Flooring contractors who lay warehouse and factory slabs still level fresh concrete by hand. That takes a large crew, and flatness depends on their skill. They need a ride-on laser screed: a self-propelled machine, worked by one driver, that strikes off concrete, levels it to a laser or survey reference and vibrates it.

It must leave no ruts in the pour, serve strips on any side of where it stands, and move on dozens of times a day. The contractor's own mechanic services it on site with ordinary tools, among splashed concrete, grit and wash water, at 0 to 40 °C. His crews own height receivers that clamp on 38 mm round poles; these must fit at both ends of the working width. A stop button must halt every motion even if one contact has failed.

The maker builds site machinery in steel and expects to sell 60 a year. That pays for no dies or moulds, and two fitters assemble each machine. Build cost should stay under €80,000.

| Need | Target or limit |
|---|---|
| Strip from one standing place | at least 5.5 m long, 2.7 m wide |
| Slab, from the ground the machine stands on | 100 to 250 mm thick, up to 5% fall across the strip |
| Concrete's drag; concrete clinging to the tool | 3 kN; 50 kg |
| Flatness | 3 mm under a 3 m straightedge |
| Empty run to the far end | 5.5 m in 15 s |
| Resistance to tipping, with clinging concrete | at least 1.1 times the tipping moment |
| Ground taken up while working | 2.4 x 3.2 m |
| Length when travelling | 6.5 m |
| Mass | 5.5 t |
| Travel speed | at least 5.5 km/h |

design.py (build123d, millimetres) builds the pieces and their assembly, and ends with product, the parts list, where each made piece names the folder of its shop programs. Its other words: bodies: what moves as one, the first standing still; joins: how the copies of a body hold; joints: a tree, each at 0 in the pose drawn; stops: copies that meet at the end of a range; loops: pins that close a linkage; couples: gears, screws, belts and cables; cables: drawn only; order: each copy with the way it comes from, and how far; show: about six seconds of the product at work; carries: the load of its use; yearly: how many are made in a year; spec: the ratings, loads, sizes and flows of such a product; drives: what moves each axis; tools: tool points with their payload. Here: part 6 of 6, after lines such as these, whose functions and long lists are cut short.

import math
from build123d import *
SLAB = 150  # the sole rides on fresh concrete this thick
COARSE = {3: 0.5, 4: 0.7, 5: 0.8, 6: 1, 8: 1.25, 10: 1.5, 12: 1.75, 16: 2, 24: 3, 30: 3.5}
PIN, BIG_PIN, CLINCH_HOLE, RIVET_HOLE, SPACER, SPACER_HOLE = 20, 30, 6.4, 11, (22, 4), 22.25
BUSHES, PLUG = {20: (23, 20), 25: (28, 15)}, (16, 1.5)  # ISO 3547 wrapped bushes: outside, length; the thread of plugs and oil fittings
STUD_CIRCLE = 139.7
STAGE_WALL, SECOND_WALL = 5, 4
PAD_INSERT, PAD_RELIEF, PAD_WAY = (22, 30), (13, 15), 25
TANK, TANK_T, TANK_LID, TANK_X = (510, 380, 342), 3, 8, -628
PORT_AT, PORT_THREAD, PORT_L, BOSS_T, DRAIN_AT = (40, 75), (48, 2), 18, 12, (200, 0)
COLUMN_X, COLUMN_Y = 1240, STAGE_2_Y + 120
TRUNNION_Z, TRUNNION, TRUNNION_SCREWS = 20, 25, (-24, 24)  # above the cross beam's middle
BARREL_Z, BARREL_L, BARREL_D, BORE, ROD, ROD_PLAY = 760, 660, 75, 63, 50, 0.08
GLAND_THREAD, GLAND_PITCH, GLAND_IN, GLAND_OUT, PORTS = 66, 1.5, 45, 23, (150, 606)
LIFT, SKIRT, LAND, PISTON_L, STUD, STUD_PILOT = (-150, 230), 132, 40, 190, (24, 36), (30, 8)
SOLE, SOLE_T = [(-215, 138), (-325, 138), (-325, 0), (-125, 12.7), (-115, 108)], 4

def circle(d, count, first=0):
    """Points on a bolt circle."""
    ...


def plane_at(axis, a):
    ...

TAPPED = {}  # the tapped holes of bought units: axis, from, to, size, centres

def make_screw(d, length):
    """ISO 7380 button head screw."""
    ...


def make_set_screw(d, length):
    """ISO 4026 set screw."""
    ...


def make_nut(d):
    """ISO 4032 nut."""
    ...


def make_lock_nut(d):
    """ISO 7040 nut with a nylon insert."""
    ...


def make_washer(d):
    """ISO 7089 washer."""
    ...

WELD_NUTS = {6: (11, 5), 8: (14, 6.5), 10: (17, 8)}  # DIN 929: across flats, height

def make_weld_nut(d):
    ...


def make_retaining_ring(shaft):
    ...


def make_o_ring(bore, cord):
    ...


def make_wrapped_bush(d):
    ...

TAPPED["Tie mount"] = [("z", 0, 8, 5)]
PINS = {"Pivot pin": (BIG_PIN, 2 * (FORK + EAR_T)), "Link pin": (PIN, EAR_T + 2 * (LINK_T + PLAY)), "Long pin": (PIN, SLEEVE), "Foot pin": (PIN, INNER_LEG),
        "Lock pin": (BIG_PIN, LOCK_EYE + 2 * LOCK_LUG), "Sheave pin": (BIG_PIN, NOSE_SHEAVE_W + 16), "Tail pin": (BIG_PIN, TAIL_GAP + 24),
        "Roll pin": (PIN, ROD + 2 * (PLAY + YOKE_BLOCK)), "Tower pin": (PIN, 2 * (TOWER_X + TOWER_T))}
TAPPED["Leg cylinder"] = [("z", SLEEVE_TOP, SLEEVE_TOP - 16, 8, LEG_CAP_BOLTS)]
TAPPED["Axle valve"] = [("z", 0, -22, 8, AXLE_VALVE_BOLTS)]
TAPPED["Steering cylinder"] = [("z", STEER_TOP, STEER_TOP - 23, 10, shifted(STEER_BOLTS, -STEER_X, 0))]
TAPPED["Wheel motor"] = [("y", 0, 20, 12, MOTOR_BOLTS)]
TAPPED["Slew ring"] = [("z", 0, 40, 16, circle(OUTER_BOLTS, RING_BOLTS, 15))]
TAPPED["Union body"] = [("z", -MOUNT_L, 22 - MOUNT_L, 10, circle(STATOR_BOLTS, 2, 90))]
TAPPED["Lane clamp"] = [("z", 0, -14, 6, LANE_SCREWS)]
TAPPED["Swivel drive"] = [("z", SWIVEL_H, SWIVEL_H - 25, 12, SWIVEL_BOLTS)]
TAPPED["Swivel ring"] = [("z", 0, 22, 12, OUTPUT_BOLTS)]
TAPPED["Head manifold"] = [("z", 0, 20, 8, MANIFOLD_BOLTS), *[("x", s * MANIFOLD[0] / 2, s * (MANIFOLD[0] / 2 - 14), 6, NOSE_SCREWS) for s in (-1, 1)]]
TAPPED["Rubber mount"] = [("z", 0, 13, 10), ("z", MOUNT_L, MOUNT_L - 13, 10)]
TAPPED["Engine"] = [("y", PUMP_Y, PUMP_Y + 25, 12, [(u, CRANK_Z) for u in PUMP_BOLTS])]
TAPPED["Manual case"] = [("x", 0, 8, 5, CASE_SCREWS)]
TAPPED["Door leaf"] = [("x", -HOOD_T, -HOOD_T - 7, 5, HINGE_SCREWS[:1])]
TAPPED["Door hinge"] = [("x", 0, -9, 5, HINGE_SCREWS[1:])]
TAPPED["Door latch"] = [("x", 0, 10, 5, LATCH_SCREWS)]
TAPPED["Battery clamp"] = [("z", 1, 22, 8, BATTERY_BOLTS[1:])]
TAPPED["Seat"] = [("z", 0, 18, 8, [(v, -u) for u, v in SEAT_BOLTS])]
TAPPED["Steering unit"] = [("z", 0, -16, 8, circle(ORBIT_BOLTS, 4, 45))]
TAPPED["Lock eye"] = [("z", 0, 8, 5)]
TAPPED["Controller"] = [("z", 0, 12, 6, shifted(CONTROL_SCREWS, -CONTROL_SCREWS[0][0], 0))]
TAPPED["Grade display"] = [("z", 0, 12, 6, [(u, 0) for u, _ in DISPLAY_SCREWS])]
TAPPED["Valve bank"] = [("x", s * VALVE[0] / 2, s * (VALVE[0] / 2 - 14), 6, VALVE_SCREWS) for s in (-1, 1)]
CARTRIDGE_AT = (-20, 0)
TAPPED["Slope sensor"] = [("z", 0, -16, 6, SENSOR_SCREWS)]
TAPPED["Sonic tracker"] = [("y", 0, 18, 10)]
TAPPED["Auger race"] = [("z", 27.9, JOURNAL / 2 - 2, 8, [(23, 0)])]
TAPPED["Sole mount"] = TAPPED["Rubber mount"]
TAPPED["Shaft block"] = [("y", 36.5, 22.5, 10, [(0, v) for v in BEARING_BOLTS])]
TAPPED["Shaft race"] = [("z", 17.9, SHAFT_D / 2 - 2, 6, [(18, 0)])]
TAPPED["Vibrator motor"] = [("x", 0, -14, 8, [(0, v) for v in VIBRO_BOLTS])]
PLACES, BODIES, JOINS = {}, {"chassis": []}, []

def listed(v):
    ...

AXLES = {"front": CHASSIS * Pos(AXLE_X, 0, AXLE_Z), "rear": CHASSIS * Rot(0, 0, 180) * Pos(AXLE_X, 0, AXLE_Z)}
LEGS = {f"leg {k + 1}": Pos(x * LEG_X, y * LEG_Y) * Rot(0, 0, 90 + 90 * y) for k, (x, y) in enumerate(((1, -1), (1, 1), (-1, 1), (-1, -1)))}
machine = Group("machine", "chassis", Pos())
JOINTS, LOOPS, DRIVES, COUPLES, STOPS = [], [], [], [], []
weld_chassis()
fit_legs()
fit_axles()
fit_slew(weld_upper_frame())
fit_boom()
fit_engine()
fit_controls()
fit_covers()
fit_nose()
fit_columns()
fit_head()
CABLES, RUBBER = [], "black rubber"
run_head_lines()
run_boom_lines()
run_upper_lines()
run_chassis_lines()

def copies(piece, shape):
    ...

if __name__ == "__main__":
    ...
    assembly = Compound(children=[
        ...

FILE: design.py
        *copies("Lock nut M12", make_lock_nut(12)),  # Lock nut M12
        *copies("Nut M12", make_nut(12)),  # Nut M12
        *copies("O-ring 58x3", make_o_ring(58, 3)),  # O-ring 58x3
        *copies("Retaining ring 20", make_retaining_ring(PIN)),  # Retaining ring 20
        *copies("Retaining ring 30", make_retaining_ring(BIG_PIN)),  # Retaining ring 30
        *copies("Screw M3x6", make_screw(3, 6)),  # Screw M3x6
        *copies("Screw M5x8", make_screw(5, 8)),  # Screw M5x8
        *copies("Screw M5x10", make_screw(5, 10)),  # Screw M5x10
        *copies("Screw M6x10", make_screw(6, 10)),  # Screw M6x10
        *copies("Screw M6x12", make_screw(6, 12)),  # Screw M6x12
        *copies("Screw M6x16", make_screw(6, 16)),  # Screw M6x16
        *copies("Screw M6x20", make_screw(6, 20)),  # Screw M6x20
        *copies("Screw M6x25", make_screw(6, 25)),  # Screw M6x25
        *copies("Screw M6x45", make_screw(6, 45)),  # Screw M6x45
        *copies("Screw M8x12", make_screw(8, 12)),  # Screw M8x12
        *copies("Screw M8x25", make_screw(8, 25)),  # Screw M8x25
        *copies("Set screw M6x6", make_set_screw(6, 6)),  # Set screw M6x6
        *copies("Set screw M8x10", make_set_screw(8, 10)),  # Set screw M8x10
        *copies("Set screw M10x16", make_set_screw(10, 16)),  # Set screw M10x16
        *copies("Washer M10", make_washer(10)),  # Washer M10
        *copies("Washer M12", make_washer(12)),  # Washer M12
        *copies("Washer M14", make_washer(14)),  # Washer M14
        *copies("Weld nut M6", make_weld_nut(6)),  # Weld nut M6
        *copies("Weld nut M8", make_weld_nut(8)),  # Weld nut M8
        *copies("Weld nut M10", make_weld_nut(10)),  # Weld nut M10
        *copies("Wrapped bush 20", make_wrapped_bush(PIN)),  # Wrapped bush 20
        *copies("Wrapped bush 25", make_wrapped_bush(TRUNNION)),  # Wrapped bush 25
    ])

GREY, WHITE, BLACK, ZINC = "#4b5457 paint", "#f1f0ea paint", "black paint", "zinc steel"
S235, S355, DC01, C45, CRMO, ALUMINIUM = "mild steel S235", "structural steel S355", "steel DC01", "steel C45", "alloy steel 42CrMo4", "aluminium 6061-T6"
MADE = [  # material, finish, pieces
    (S355, GREY, "Chassis side, Bulkhead, Deck plate, Ring seat, End beam, Axle hanger, Axle stop, Leg sleeve, Leg collar, Leg cap, Leg gusset, Inner leg, Foot, First stage, First floor, "
                 "Boom collar, Sheave cheek, Tail cheek, Collar brace, Stage track, Pad backer, Nut plate, Rope yoke, Rope anchor, Anchor plate, Second stage, Second floor, Tip plate, Nose side, Swivel seat, Manifold shelf, Cross beam, Cheek, Mount plate, "
                 "Mount lug, Beam spacer, Fixed block, Swing block, Column barrel, Mast socket, Head beam, End plate, Jack lug, Tower plate, Tower cap, Yoke side, Yoke block, Auger carrier, Idler carrier, "
                 "Bearing shelf, Auger tube, Auger stub, Motor bracket"),
    (S235, GREY, "Step arm, Step flange, Step tread, Stirrup, Union keeper, Boom wiper, Counterweight, Auger guard, Head rib, Beam rib, Wing lug, End guard, Plow, Plow wing, Plow cap, Tracker post, Level pad, "
                 "Auger flight, Vibrator sole, Sole rib, Sole tab, Sole stiffener, Vibrator cap, Shaft cover, Motor cover, Cover strap"),
    (S355, BLACK, "Axle beam, Pivot sleeve, Steering bracket, Lock lug, Tie rod, Tie web, Knuckle web, Knuckle ear, Knuckle arm, Knuckle side, Axle packer, Axle spacer"),
    (S355, WHITE, "Turntable, Boom housing, Housing floor, Boom track, Top track, Track bolster, Valve rail, Desk bracket, Mouth plate, Tail flange, Lifting eye, Ram saddle, Engine deck, Weight deck, Bay gusset, "
                  "Floor rib, Desk rib, Handrail, Anchor stop"),
    (S235, WHITE, "Cover post, Tail weight, Tray, Tank shelf, Tank shell, Fuel shell, Tank baffle, Tank end, Gauge end, Tank port, Tank boss, Oil lid, Fuel lid, Footwell, Console post, Desk base, Box post, Pad guard"),
    (DC01, WHITE, "Slew cover, Slew cover end, Slew cap, Tail cover, Hood, Hood cap, Hood baffle, Hood side, Hood cheek, Hood door, Desk, Desk side, Electric box, Box side, Box lid, Valve cover"),
    (DC01, "#70787a paint", "Nose cover, Dash, Dash side"),
    (CRMO, ZINC, "Roll pin"),  # bar that is sold quenched and tempered
    (C45, ZINC, ", ".join(pin for pin in PINS if pin != "Roll pin") + ", Eccentric, Coupling, Pad sleeve, Pad insert, Float bush"), (C45, BLACK, "Vibrator shaft"), (C45, GREY, "Trunnion pin"),
    (C45, "chrome", "Column rod"), (C45, "steel", "Column piston"), ("cast iron", GREY, "Column gland"), ("phosphor bronze", "bronze", "Pivot bush, Nose sheave"),
    ("wear steel 450 HB", GREY, "Plow blade, Wing blade"), ("stainless steel 304", "stainless steel", "Spray bar, Bar end, Mouth shim, Top shim"),
    ("PA6", "black plastic", "Mouth pad, Top pad, Tail pad, Tail sheave, Wear button"), ("acetal (POM)", "black plastic", "Leg guide"),
    (ALUMINIUM, "aluminium", "Mast"), (ALUMINIUM, BLACK, "Short pole, Target pole, Target bar"), ("FR4", "green", "Power board")]
BOUGHT = {  # what it is sold as: its pieces, each with finish and grams
    "hydraulic cylinder 63/40 x 300 with load-holding valve and pressure switch": {"Leg cylinder": (BLACK, 8200), "Leg rod": ("chrome", 5400)},
    "axle lock cylinder 80/40 x 70 with 12 V lock valve": {"Lock cylinder": (BLACK, 7500), "Lock rod": ("chrome", 2900)},
    "through-rod hydraulic cylinder 63/32 x 140 with bushed eyes": {"Steering cylinder": (BLACK, 5800), "Steering rod": ("chrome", 4300)},
    "hydraulic cylinder 80/50 x 3050, front flange, with counterbalance valves and end switch for the rod drawn in": {"Boom cylinder": (BLACK, 56000), "Boom rod": ("chrome", 52000)},
    "hydraulic cylinder 40/22 x 40 with lock valve": {"Tilt cylinder": (BLACK, 2600), "Tilt rod": ("chrome", 1300)},
    "orbital wheel motor 315 cc with spring brake and five-stud hub": {"Wheel motor": (BLACK, 17000), "Wheel hub": ("grey paint", 4800)},
    "wheel 26 x 12-12, lugged 10-ply tyre for 2200 kg at 10 km/h on a steel rim": {"Rim": (WHITE, 9000), "Tyre": ("black rubber", 21000)},
    "ball slewing ring bearing, 125 teeth module 6, lip-sealed": {"Slew ring": ("blackened steel", 44000), "Slew race": ("blackened steel", 45000)},
    "slew gearbox 6:1 with spring brake, 125 cc orbital motor and 17-tooth pinion": {"Slew drive": (BLACK, 26000), "Slew pinion": ("blackened steel", 4000)},
    "rotary union, 6 oil ways, with 6-way slip ring and angle sensor": {"Union body": (BLACK, 11000), "Union spool": ("steel", 12000)},
    "enclosed worm slewing drive 73:1 with 32 cc orbital motor": {"Swivel drive": (BLACK, 16000), "Swivel ring": (BLACK, 8000)},
    "orbital hydraulic motor 160 cc, SAE A flange, cross-drilled shaft": {"Auger motor": (BLACK, 6200), "Auger shaft": ("steel", 300)},
    "hydraulic gear motor 6 cc": {"Vibrator motor": (BLACK, 2200), "Vibrator spindle": ("steel", 150)},
    "pillow block bearing UCP208": {"Pillow block": (GREY, 1600), "Auger race": ("steel", 500)},
    "pillow block bearing UCPA205": {"Shaft block": (GREY, 650), "Shaft race": ("steel", 180)},
    "orbital steering unit 100 cc, relief 100 bar": {"Steering unit": (BLACK, 5000)},
    "steering column 85 with its shaft": {"Steering column": (BLACK, 500), "Steering shaft": ("steel", 450)},
    "360 degree survey target": {"Target": ("black plastic", 1200), "Target window": ("white plastic", 100)},
    "valve block for one axle and two stabilizers, CAN coils 12 V": {"Axle valve": ("aluminium", 14000)},
    "proportional valve bank, 6 sections, CAN coils 12 V": {"Valve bank": ("aluminium", 36000)},
    "proportional valve manifold, 6 functions, CAN coils 12 V": {"Head manifold": (BLACK, 23000), "Hose fitting": (ZINC, 140)},
    "diesel engine 26 kW with starter, 12 V 60 A alternator, fan, air cleaner and shielded silencer": {"Engine": ("#3a4147 paint", 150000)},
    "load-sensing piston pump 28 cc, SAE B flange": {"Pump": (BLACK, 19000)},
    "water and oil cooler with fan shroud": {"Cooler": (BLACK, 27000)},
    "starter battery 12 V 70 Ah, size L3": {"Battery": ("black plastic", 18000)},
    "hold-down clamp for a B13 ledge": {"Battery clamp": (ZINC, 300)},
    "fuse holder with 40 A MIDI fuse": {"Fuse holder": ("black plastic", 70)},
    "water tank 55 l with 12 V 48 W diaphragm pump": {"Water tank": ("white plastic", 7000)},
    "rubber bobbin mount 50 x 30, M10 both ends": {"Rubber mount": ("black rubber", 160)},
    "rubber bobbin mount 70 x 30, 70 Shore, M10 both ends": {"Sole mount": ("black rubber", 300)},
    "suction strainer with shut-off valve, M48 x 2, 38 bore": {"Suction valve": (ZINC, 1400)},
    "tank cleaning cover 150 with gasket": {"Cleaning cover": (ZINC, 700)},
    "drain plug M16 x 1.5 with bonded seal": {"Drain plug": (ZINC, 40)},
    "hose tail M16 x 1.5 with bonded seal": {"Hose tail": (ZINC, 45)},
    "fuel cock M16 x 1.5 with bonded seal": {"Fuel cock": ("brass", 130)},
    "blanking plug M16 x 1.5, short": {"Sight plug": ("brass", 20)},
    "grease nipple M6 DIN 71412": {"Grease nipple": (ZINC, 3)},
    "wrapped bush 20 x 23 x 20, PTFE lined": {"Wrapped bush 20": ("bronze", 15)},
    "wrapped bush 25 x 28 x 15, PTFE lined": {"Wrapped bush 25": ("bronze", 14)},
    "hydraulic rod seal 50 x 58 x 6.3, U-cup": {"Rod seal": (RUBBER, 4)},
    "rod wiper 50 x 58.6 x 5.3": {"Rod wiper": (RUBBER, 5)},
    "piston seal 63 x 52 x 4.2 with its backing rings": {"Piston seal": (RUBBER, 5)},
    "PTFE guide strip 9.5 x 1.5, for a 50 rod": {"Rod band": ("#8a5a2b plastic", 5)},
    "PTFE guide strip 9.5 x 1.5, for a 63 bore": {"Piston band": ("#8a5a2b plastic", 6)},
    "weld-on valve body with 37 degree flare": {"Valve body": (ZINC, 520)},
    "counterbalance valve cartridge M16 x 1.5, 20 l/min": {"Holding valve": (ZINC, 110)},
    "tube clamp for four lines": {"Tube clamp": ("black plastic", 200)},
    "multi-line clamp for six hoses, M6 inserts": {"Lane clamp": ("black plastic", 250)},
    "pole clamp 38 with lead clip": {"Pole clamp": ("black plastic", 70)},
    "cable tie mount with M5 insert": {"Tie mount": ("black plastic", 5)},
    "padlock eye, tapped M5": {"Lock eye": (ZINC, 20)},
    "manual case with M5 inserts": {"Manual case": ("black plastic", 250)},
    "self-adhesive EPDM foam gasket 15 x 6": {"Lid gasket": ("black foam", 15)},
    "tank-top return filter with gasket": {"Return filter": ("aluminium", 1900)},
    "filler breather with gasket": {"Filler cap": ("black plastic", 250)},
    "oil level gauge with seals, 127 centres": {"Sight gauge": ("aluminium", 180)},
    "hollow bolt M10 for a level gauge": {"Gauge bolt": (ZINC, 25)},
    "suspension seat on slide rails": {"Seat": ("#4a4644 plastic", 22000)},
    "steering wheel 340": {"Steering wheel": ("black plastic", 1100)},
    "two-axis joystick, CAN": {"Joystick": ("black plastic", 450)},
    "latching stop button 22 mm, two break contacts 10 A": {"Stop button": ("#c0281e plastic", 60)},
    "key switch 22 mm, 30 A": {"Key switch": ("black plastic", 80)},
    "speed potentiometer 22 mm with knob": {"Speed knob": ("brass", 150)},
    "toggle switch 22 mm, 10 A": {"Lamp switch": ("black plastic", 50)},
    "battery isolator 250 A, flange mounted": {"Isolator": ("#c0281e plastic", 250)},
    "cable gland M22": {"Cable gland": ("black plastic", 15)},
    "panel nut M22 x 1.5": {"Panel nut": (ZINC, 10)},
    "sealed mobile controller 12 V 10 W, CAN": {"Controller": ("aluminium", 700)},
    "grade display 12 V 15 W on a ball mount": {"Grade display": ("black plastic", 1400)},
    "LED work lamp 12 V 18 W": {"Work lamp": ("black plastic", 650)},
    "butt hinge 70, tapped M5": {"Door hinge": ("black plastic", 100), "Door leaf": ("black plastic", 80)},
    "quarter-turn latch with detent": {"Door latch": ("black plastic", 90), "Latch cam": (ZINC, 60)},
    "hose clamp for six lines": {"Hose clamp": (GREY, 400)},
    "weld-on elbow, 37 degree flare": {"Port elbow": (ZINC, 180)},
    "slope sensor 12 V, CAN": {"Slope sensor": ("#f0c419 plastic", 500)},
    "sonic height tracker 12 V, CAN": {"Sonic tracker": ("white plastic", 1300)},
    "two-axis inclinometer 12 V, CAN": {"Level sensor": ("white plastic", 700)},
    "clamp-on spray nozzle for 22 tube": {"Spray nozzle": ("#d8321f plastic", 60)},
    "clamp-on hose inlet for 22 tube": {"Spray inlet": ("black plastic", 45)},
    "pipe clamp 22": {"Pipe clamp": ("white plastic", 80)},
    "rubber end cap for 38 tube": {"Pole cap": ("black rubber", 10)},
    "weld nut M10 DIN 929": {"Weld nut M10": (GREY, 10)},
    "weld nut M8 DIN 929": {"Weld nut M8": (GREY, 5)},
    "weld nut M6 DIN 929": {"Weld nut M6": (WHITE, 3)},
    "lock nut M30 DIN 985": {"Rod nut": (ZINC, 210)},
    "swaged stud M12 on 8 mm compacted wire rope, 60 kN": {"Rope stud": (ZINC, 140)},
    "swaged stud M12 on 6 mm compacted wire rope, 33 kN": {"Twin stud": (ZINC, 140)},
    "rivet nut M8, flush head": {"Rivet nut": (ZINC, 6)},
    "hardened dowel pin 10 m6 x 40 ISO 8734": {"Drive pin": ("steel", 25)},
    "rubber grommet for a 50 hole in 20 plate": {"Side grommet": (RUBBER, 15)},
    "rubber grommet for a 50 hole in 6 plate": {"Leg grommet": (RUBBER, 10)},
    "rubber edge trim for 6 plate, 620 long": {"Tray trim": (RUBBER, 30)},
    "rubber edge trim for 8 plate, 620 long": {"Long trim": (RUBBER, 30)},
    "rubber edge trim for 8 plate, 350 long": {"Short trim": (RUBBER, 17)},
    "rubber edge trim for 8 plate, 930 long": {"Roof trim": (RUBBER, 45)},
    "rubber edge trim for 2 sheet, 780 long": {"Hood trim": (RUBBER, 24)},
    "rubber edge trim for 2 sheet, 350 long": {"Cheek trim": (RUBBER, 11)},
    "spiral retaining ring for a 20 shaft": {"Retaining ring 20": ("stainless steel", 1.9)},
    "spiral retaining ring for a 30 shaft": {"Retaining ring 30": ("stainless steel", 2.7)}}
STANDARD = {"Bolt": "ISO4017", "Cap screw": "ISO4762", "Screw": "ISO7380", "Set screw": "ISO4026", "Nut": "ISO4032", "Lock nut": "ISO7040", "Washer": "ISO7089", "O-ring": "ORING"}


def thread(male, d, axis, a, b, centre=(0, 0), pitch=None):
    ends = [listed(plane_at(axis, level).from_local_coords((*centre, 0))) for level in (a, b)]
    return {"male": male, "d": d, "pitch": pitch or COARSE[d], "from": ends[0], "to": ends[1]}


THREADS = {piece: [thread(False, d, axis, a, b, c) for axis, a, b, d, *centres in rows for c in (centres[0] if centres else [(0, 0)])] for piece, rows in TAPPED.items()}
THREADS.update({piece: [thread(True, 22, "z", 0, -12, pitch=1.5)] for piece in ("Stop button", "Key switch", "Speed knob", "Lamp switch", "Cable gland")})

THREADS.update({f"Weld nut M{d}": [thread(False, d, "z", 0, high)] for d, (_, high) in WELD_NUTS.items()})
THREADS.update({piece: [thread(True, PLUG[0], "z", 0, -length, pitch=PLUG[1])] for piece, length in
                {"Drain plug": BOSS_T, "Hose tail": BOSS_T, "Fuel cock": BOSS_T, "Holding valve": 12, "Sight plug": STAGE_WALL - 0.5}.items()})
THREADS.update({
    "Valve body": [thread(False, PLUG[0], "y", -20, -2, CARTRIDGE_AT, PLUG[1])], "Tank boss": [thread(False, PLUG[0], "z", BOSS_T, 0, pitch=PLUG[1])],
    "Suction valve": [thread(True, PORT_THREAD[0], "z", 0, -PORT_L, pitch=PORT_THREAD[1])], "Tank port": [thread(False, PORT_THREAD[0], "z", PORT_L, -TANK_T, pitch=PORT_THREAD[1])],
    "Grease nipple": [thread(True, 6, "z", 0, -5)], "Sheave pin": [thread(False, 6, "z", 5, -5)], "Twin stud": [thread(True, 12, "z", 35, -35)],
    "Pad insert": [thread(False, 10, "z", 0, -PAD_INSERT[1])],
    "Panel nut": [thread(False, 22, "z", 0, 5, pitch=1.5)], "Rod nut": [thread(False, 30, "z", 0, 30)], "Boom rod": [thread(True, 30, "y", -20, -72)],
    "Rope stud": [thread(True, 12, "z", 35, -35)], "Rivet nut": [thread(False, 8, "z", 0, -17)], "Gauge bolt": [thread(True, 10, "z", -17, -28)],
    "Wheel hub": [thread(True, 12, "y", 0, 22, c) for c in circle(STUD_CIRCLE, 5, 90)], "Steering shaft": [thread(True, 16, "z", 112, 140)], "Target": [thread(True, 16, "z", 0, -16)],
    "Column barrel": [thread(False, GLAND_THREAD, "z", a, b, pitch=GLAND_PITCH) for a, b in ((0, 19), (BARREL_L, BARREL_L - 19))],
    "Column gland": [thread(True, GLAND_THREAD, "z", -4, -19, pitch=GLAND_PITCH)], "Column rod": [thread(False, STUD[0], "z", -STUD_PILOT[1] - 1, -44)],
    "Column piston": [thread(True, STUD[0], "z", z + s * (STUD_PILOT[1] + 6), z + s * STUD[1]) for z, s in ((0, -1), (PISTON_L, 1))]})
PIECES = {piece: {"folder": piece.lower().replace(" ", "_"), "material": material, "finish": finish} for material, finish, pieces in MADE for piece in pieces.split(", ")}
PIECES.update({piece: {"bought": name, "finish": finish, "grams": grams} for name, parts in BOUGHT.items() for piece, (finish, grams) in parts.items()})
PIECES.update({piece: {"bought": f"{STANDARD[kind]} {size}"} for piece in PLACES for kind, _, size in [piece.rpartition(" ")] if kind in STANDARD and size[-1].isdigit()})
PIECES.update({"Wheel nut": {"bought": "ISO4032 M12", "finish": "brass"}, "Wheel cap nut": {"bought": "ISO4032 M16"}, "Standoff": {"bought": "STANDOFF M3x8"},
               "Clinch nut": {"bought": "CLINCH M5"}})
for piece, threads in THREADS.items():
    PIECES[piece]["threads"] = threads
for piece in PIECES:
    if piece.startswith(("Port elbow", "Valve body", "Weld nut")):
        PIECES[piece]["material"] = S235
    elif piece.endswith(("Pole cap", "grommet", "trim")):
        PIECES[piece]["material"] = "rubber"
    elif piece in ("Rod seal", "Rod wiper", "Piston seal"):
        PIECES[piece]["material"] = "rubber NBR"
    elif piece.endswith(" band"):
        PIECES[piece].update(material="PTFE", flexible=True)
PIECES["Lid gasket"]["material"] = "foam"

product = {
    "name": "Ride-on laser screed",
    "yearly": 60,
    "pieces": PIECES,
    "bodies": BODIES,
    "joins": JOINS,
    "joints": JOINTS,
    "loops": LOOPS,
    "couples": COUPLES,
    "stops": STOPS,
    "drives": DRIVES,
    "tools": [{"on": "Vibrator sole-1", "at": [0, COLUMN_Y + SOLE[2][0], SLAB], "payload_kg": 50}],  # there is no rated payload: this is concrete that clings to the head
    "cables": CABLES,
    "order": machine.steps,
    "carries": [{"on": ["Seat-1"], "newtons": 1200}],
    "show": [
        {"move": {"telescope": -1300, "auger": 1440, "vibrator": 7200}, "seconds": 1.8, "steady": True},
        {"move": {"left lift": 200, "right lift": 200, "pitch": 5}, "seconds": 0.6},
        {"move": {"slew": 25, "swivel": -25, "telescope": 350}, "seconds": 1.5},
        {"move": {"left lift": 0, "right lift": 0, "pitch": 0}, "seconds": 0.6},
        {"move": {"telescope": -2000, "auger": 3600, "vibrator": 18000}, "seconds": 2.2, "steady": True},
        {"move": {"left lift": 200, "right lift": 200, "slew": 0, "swivel": 0, "telescope": -2600, "front steering": 60, "rear steering": 60, **dict.fromkeys(LEGS, 150),
                  **{f"{end} wheel {hand}": 180 for end in AXLES for hand in "AB"}}, "seconds": 1.3}],
    "spec": {"grams": 4400000, "volts": 12,
             "loads": [{"on": "Plow blade-1", "newtons": 3000, "way": [0, -1, 0]}]},  # the concrete's drag
}
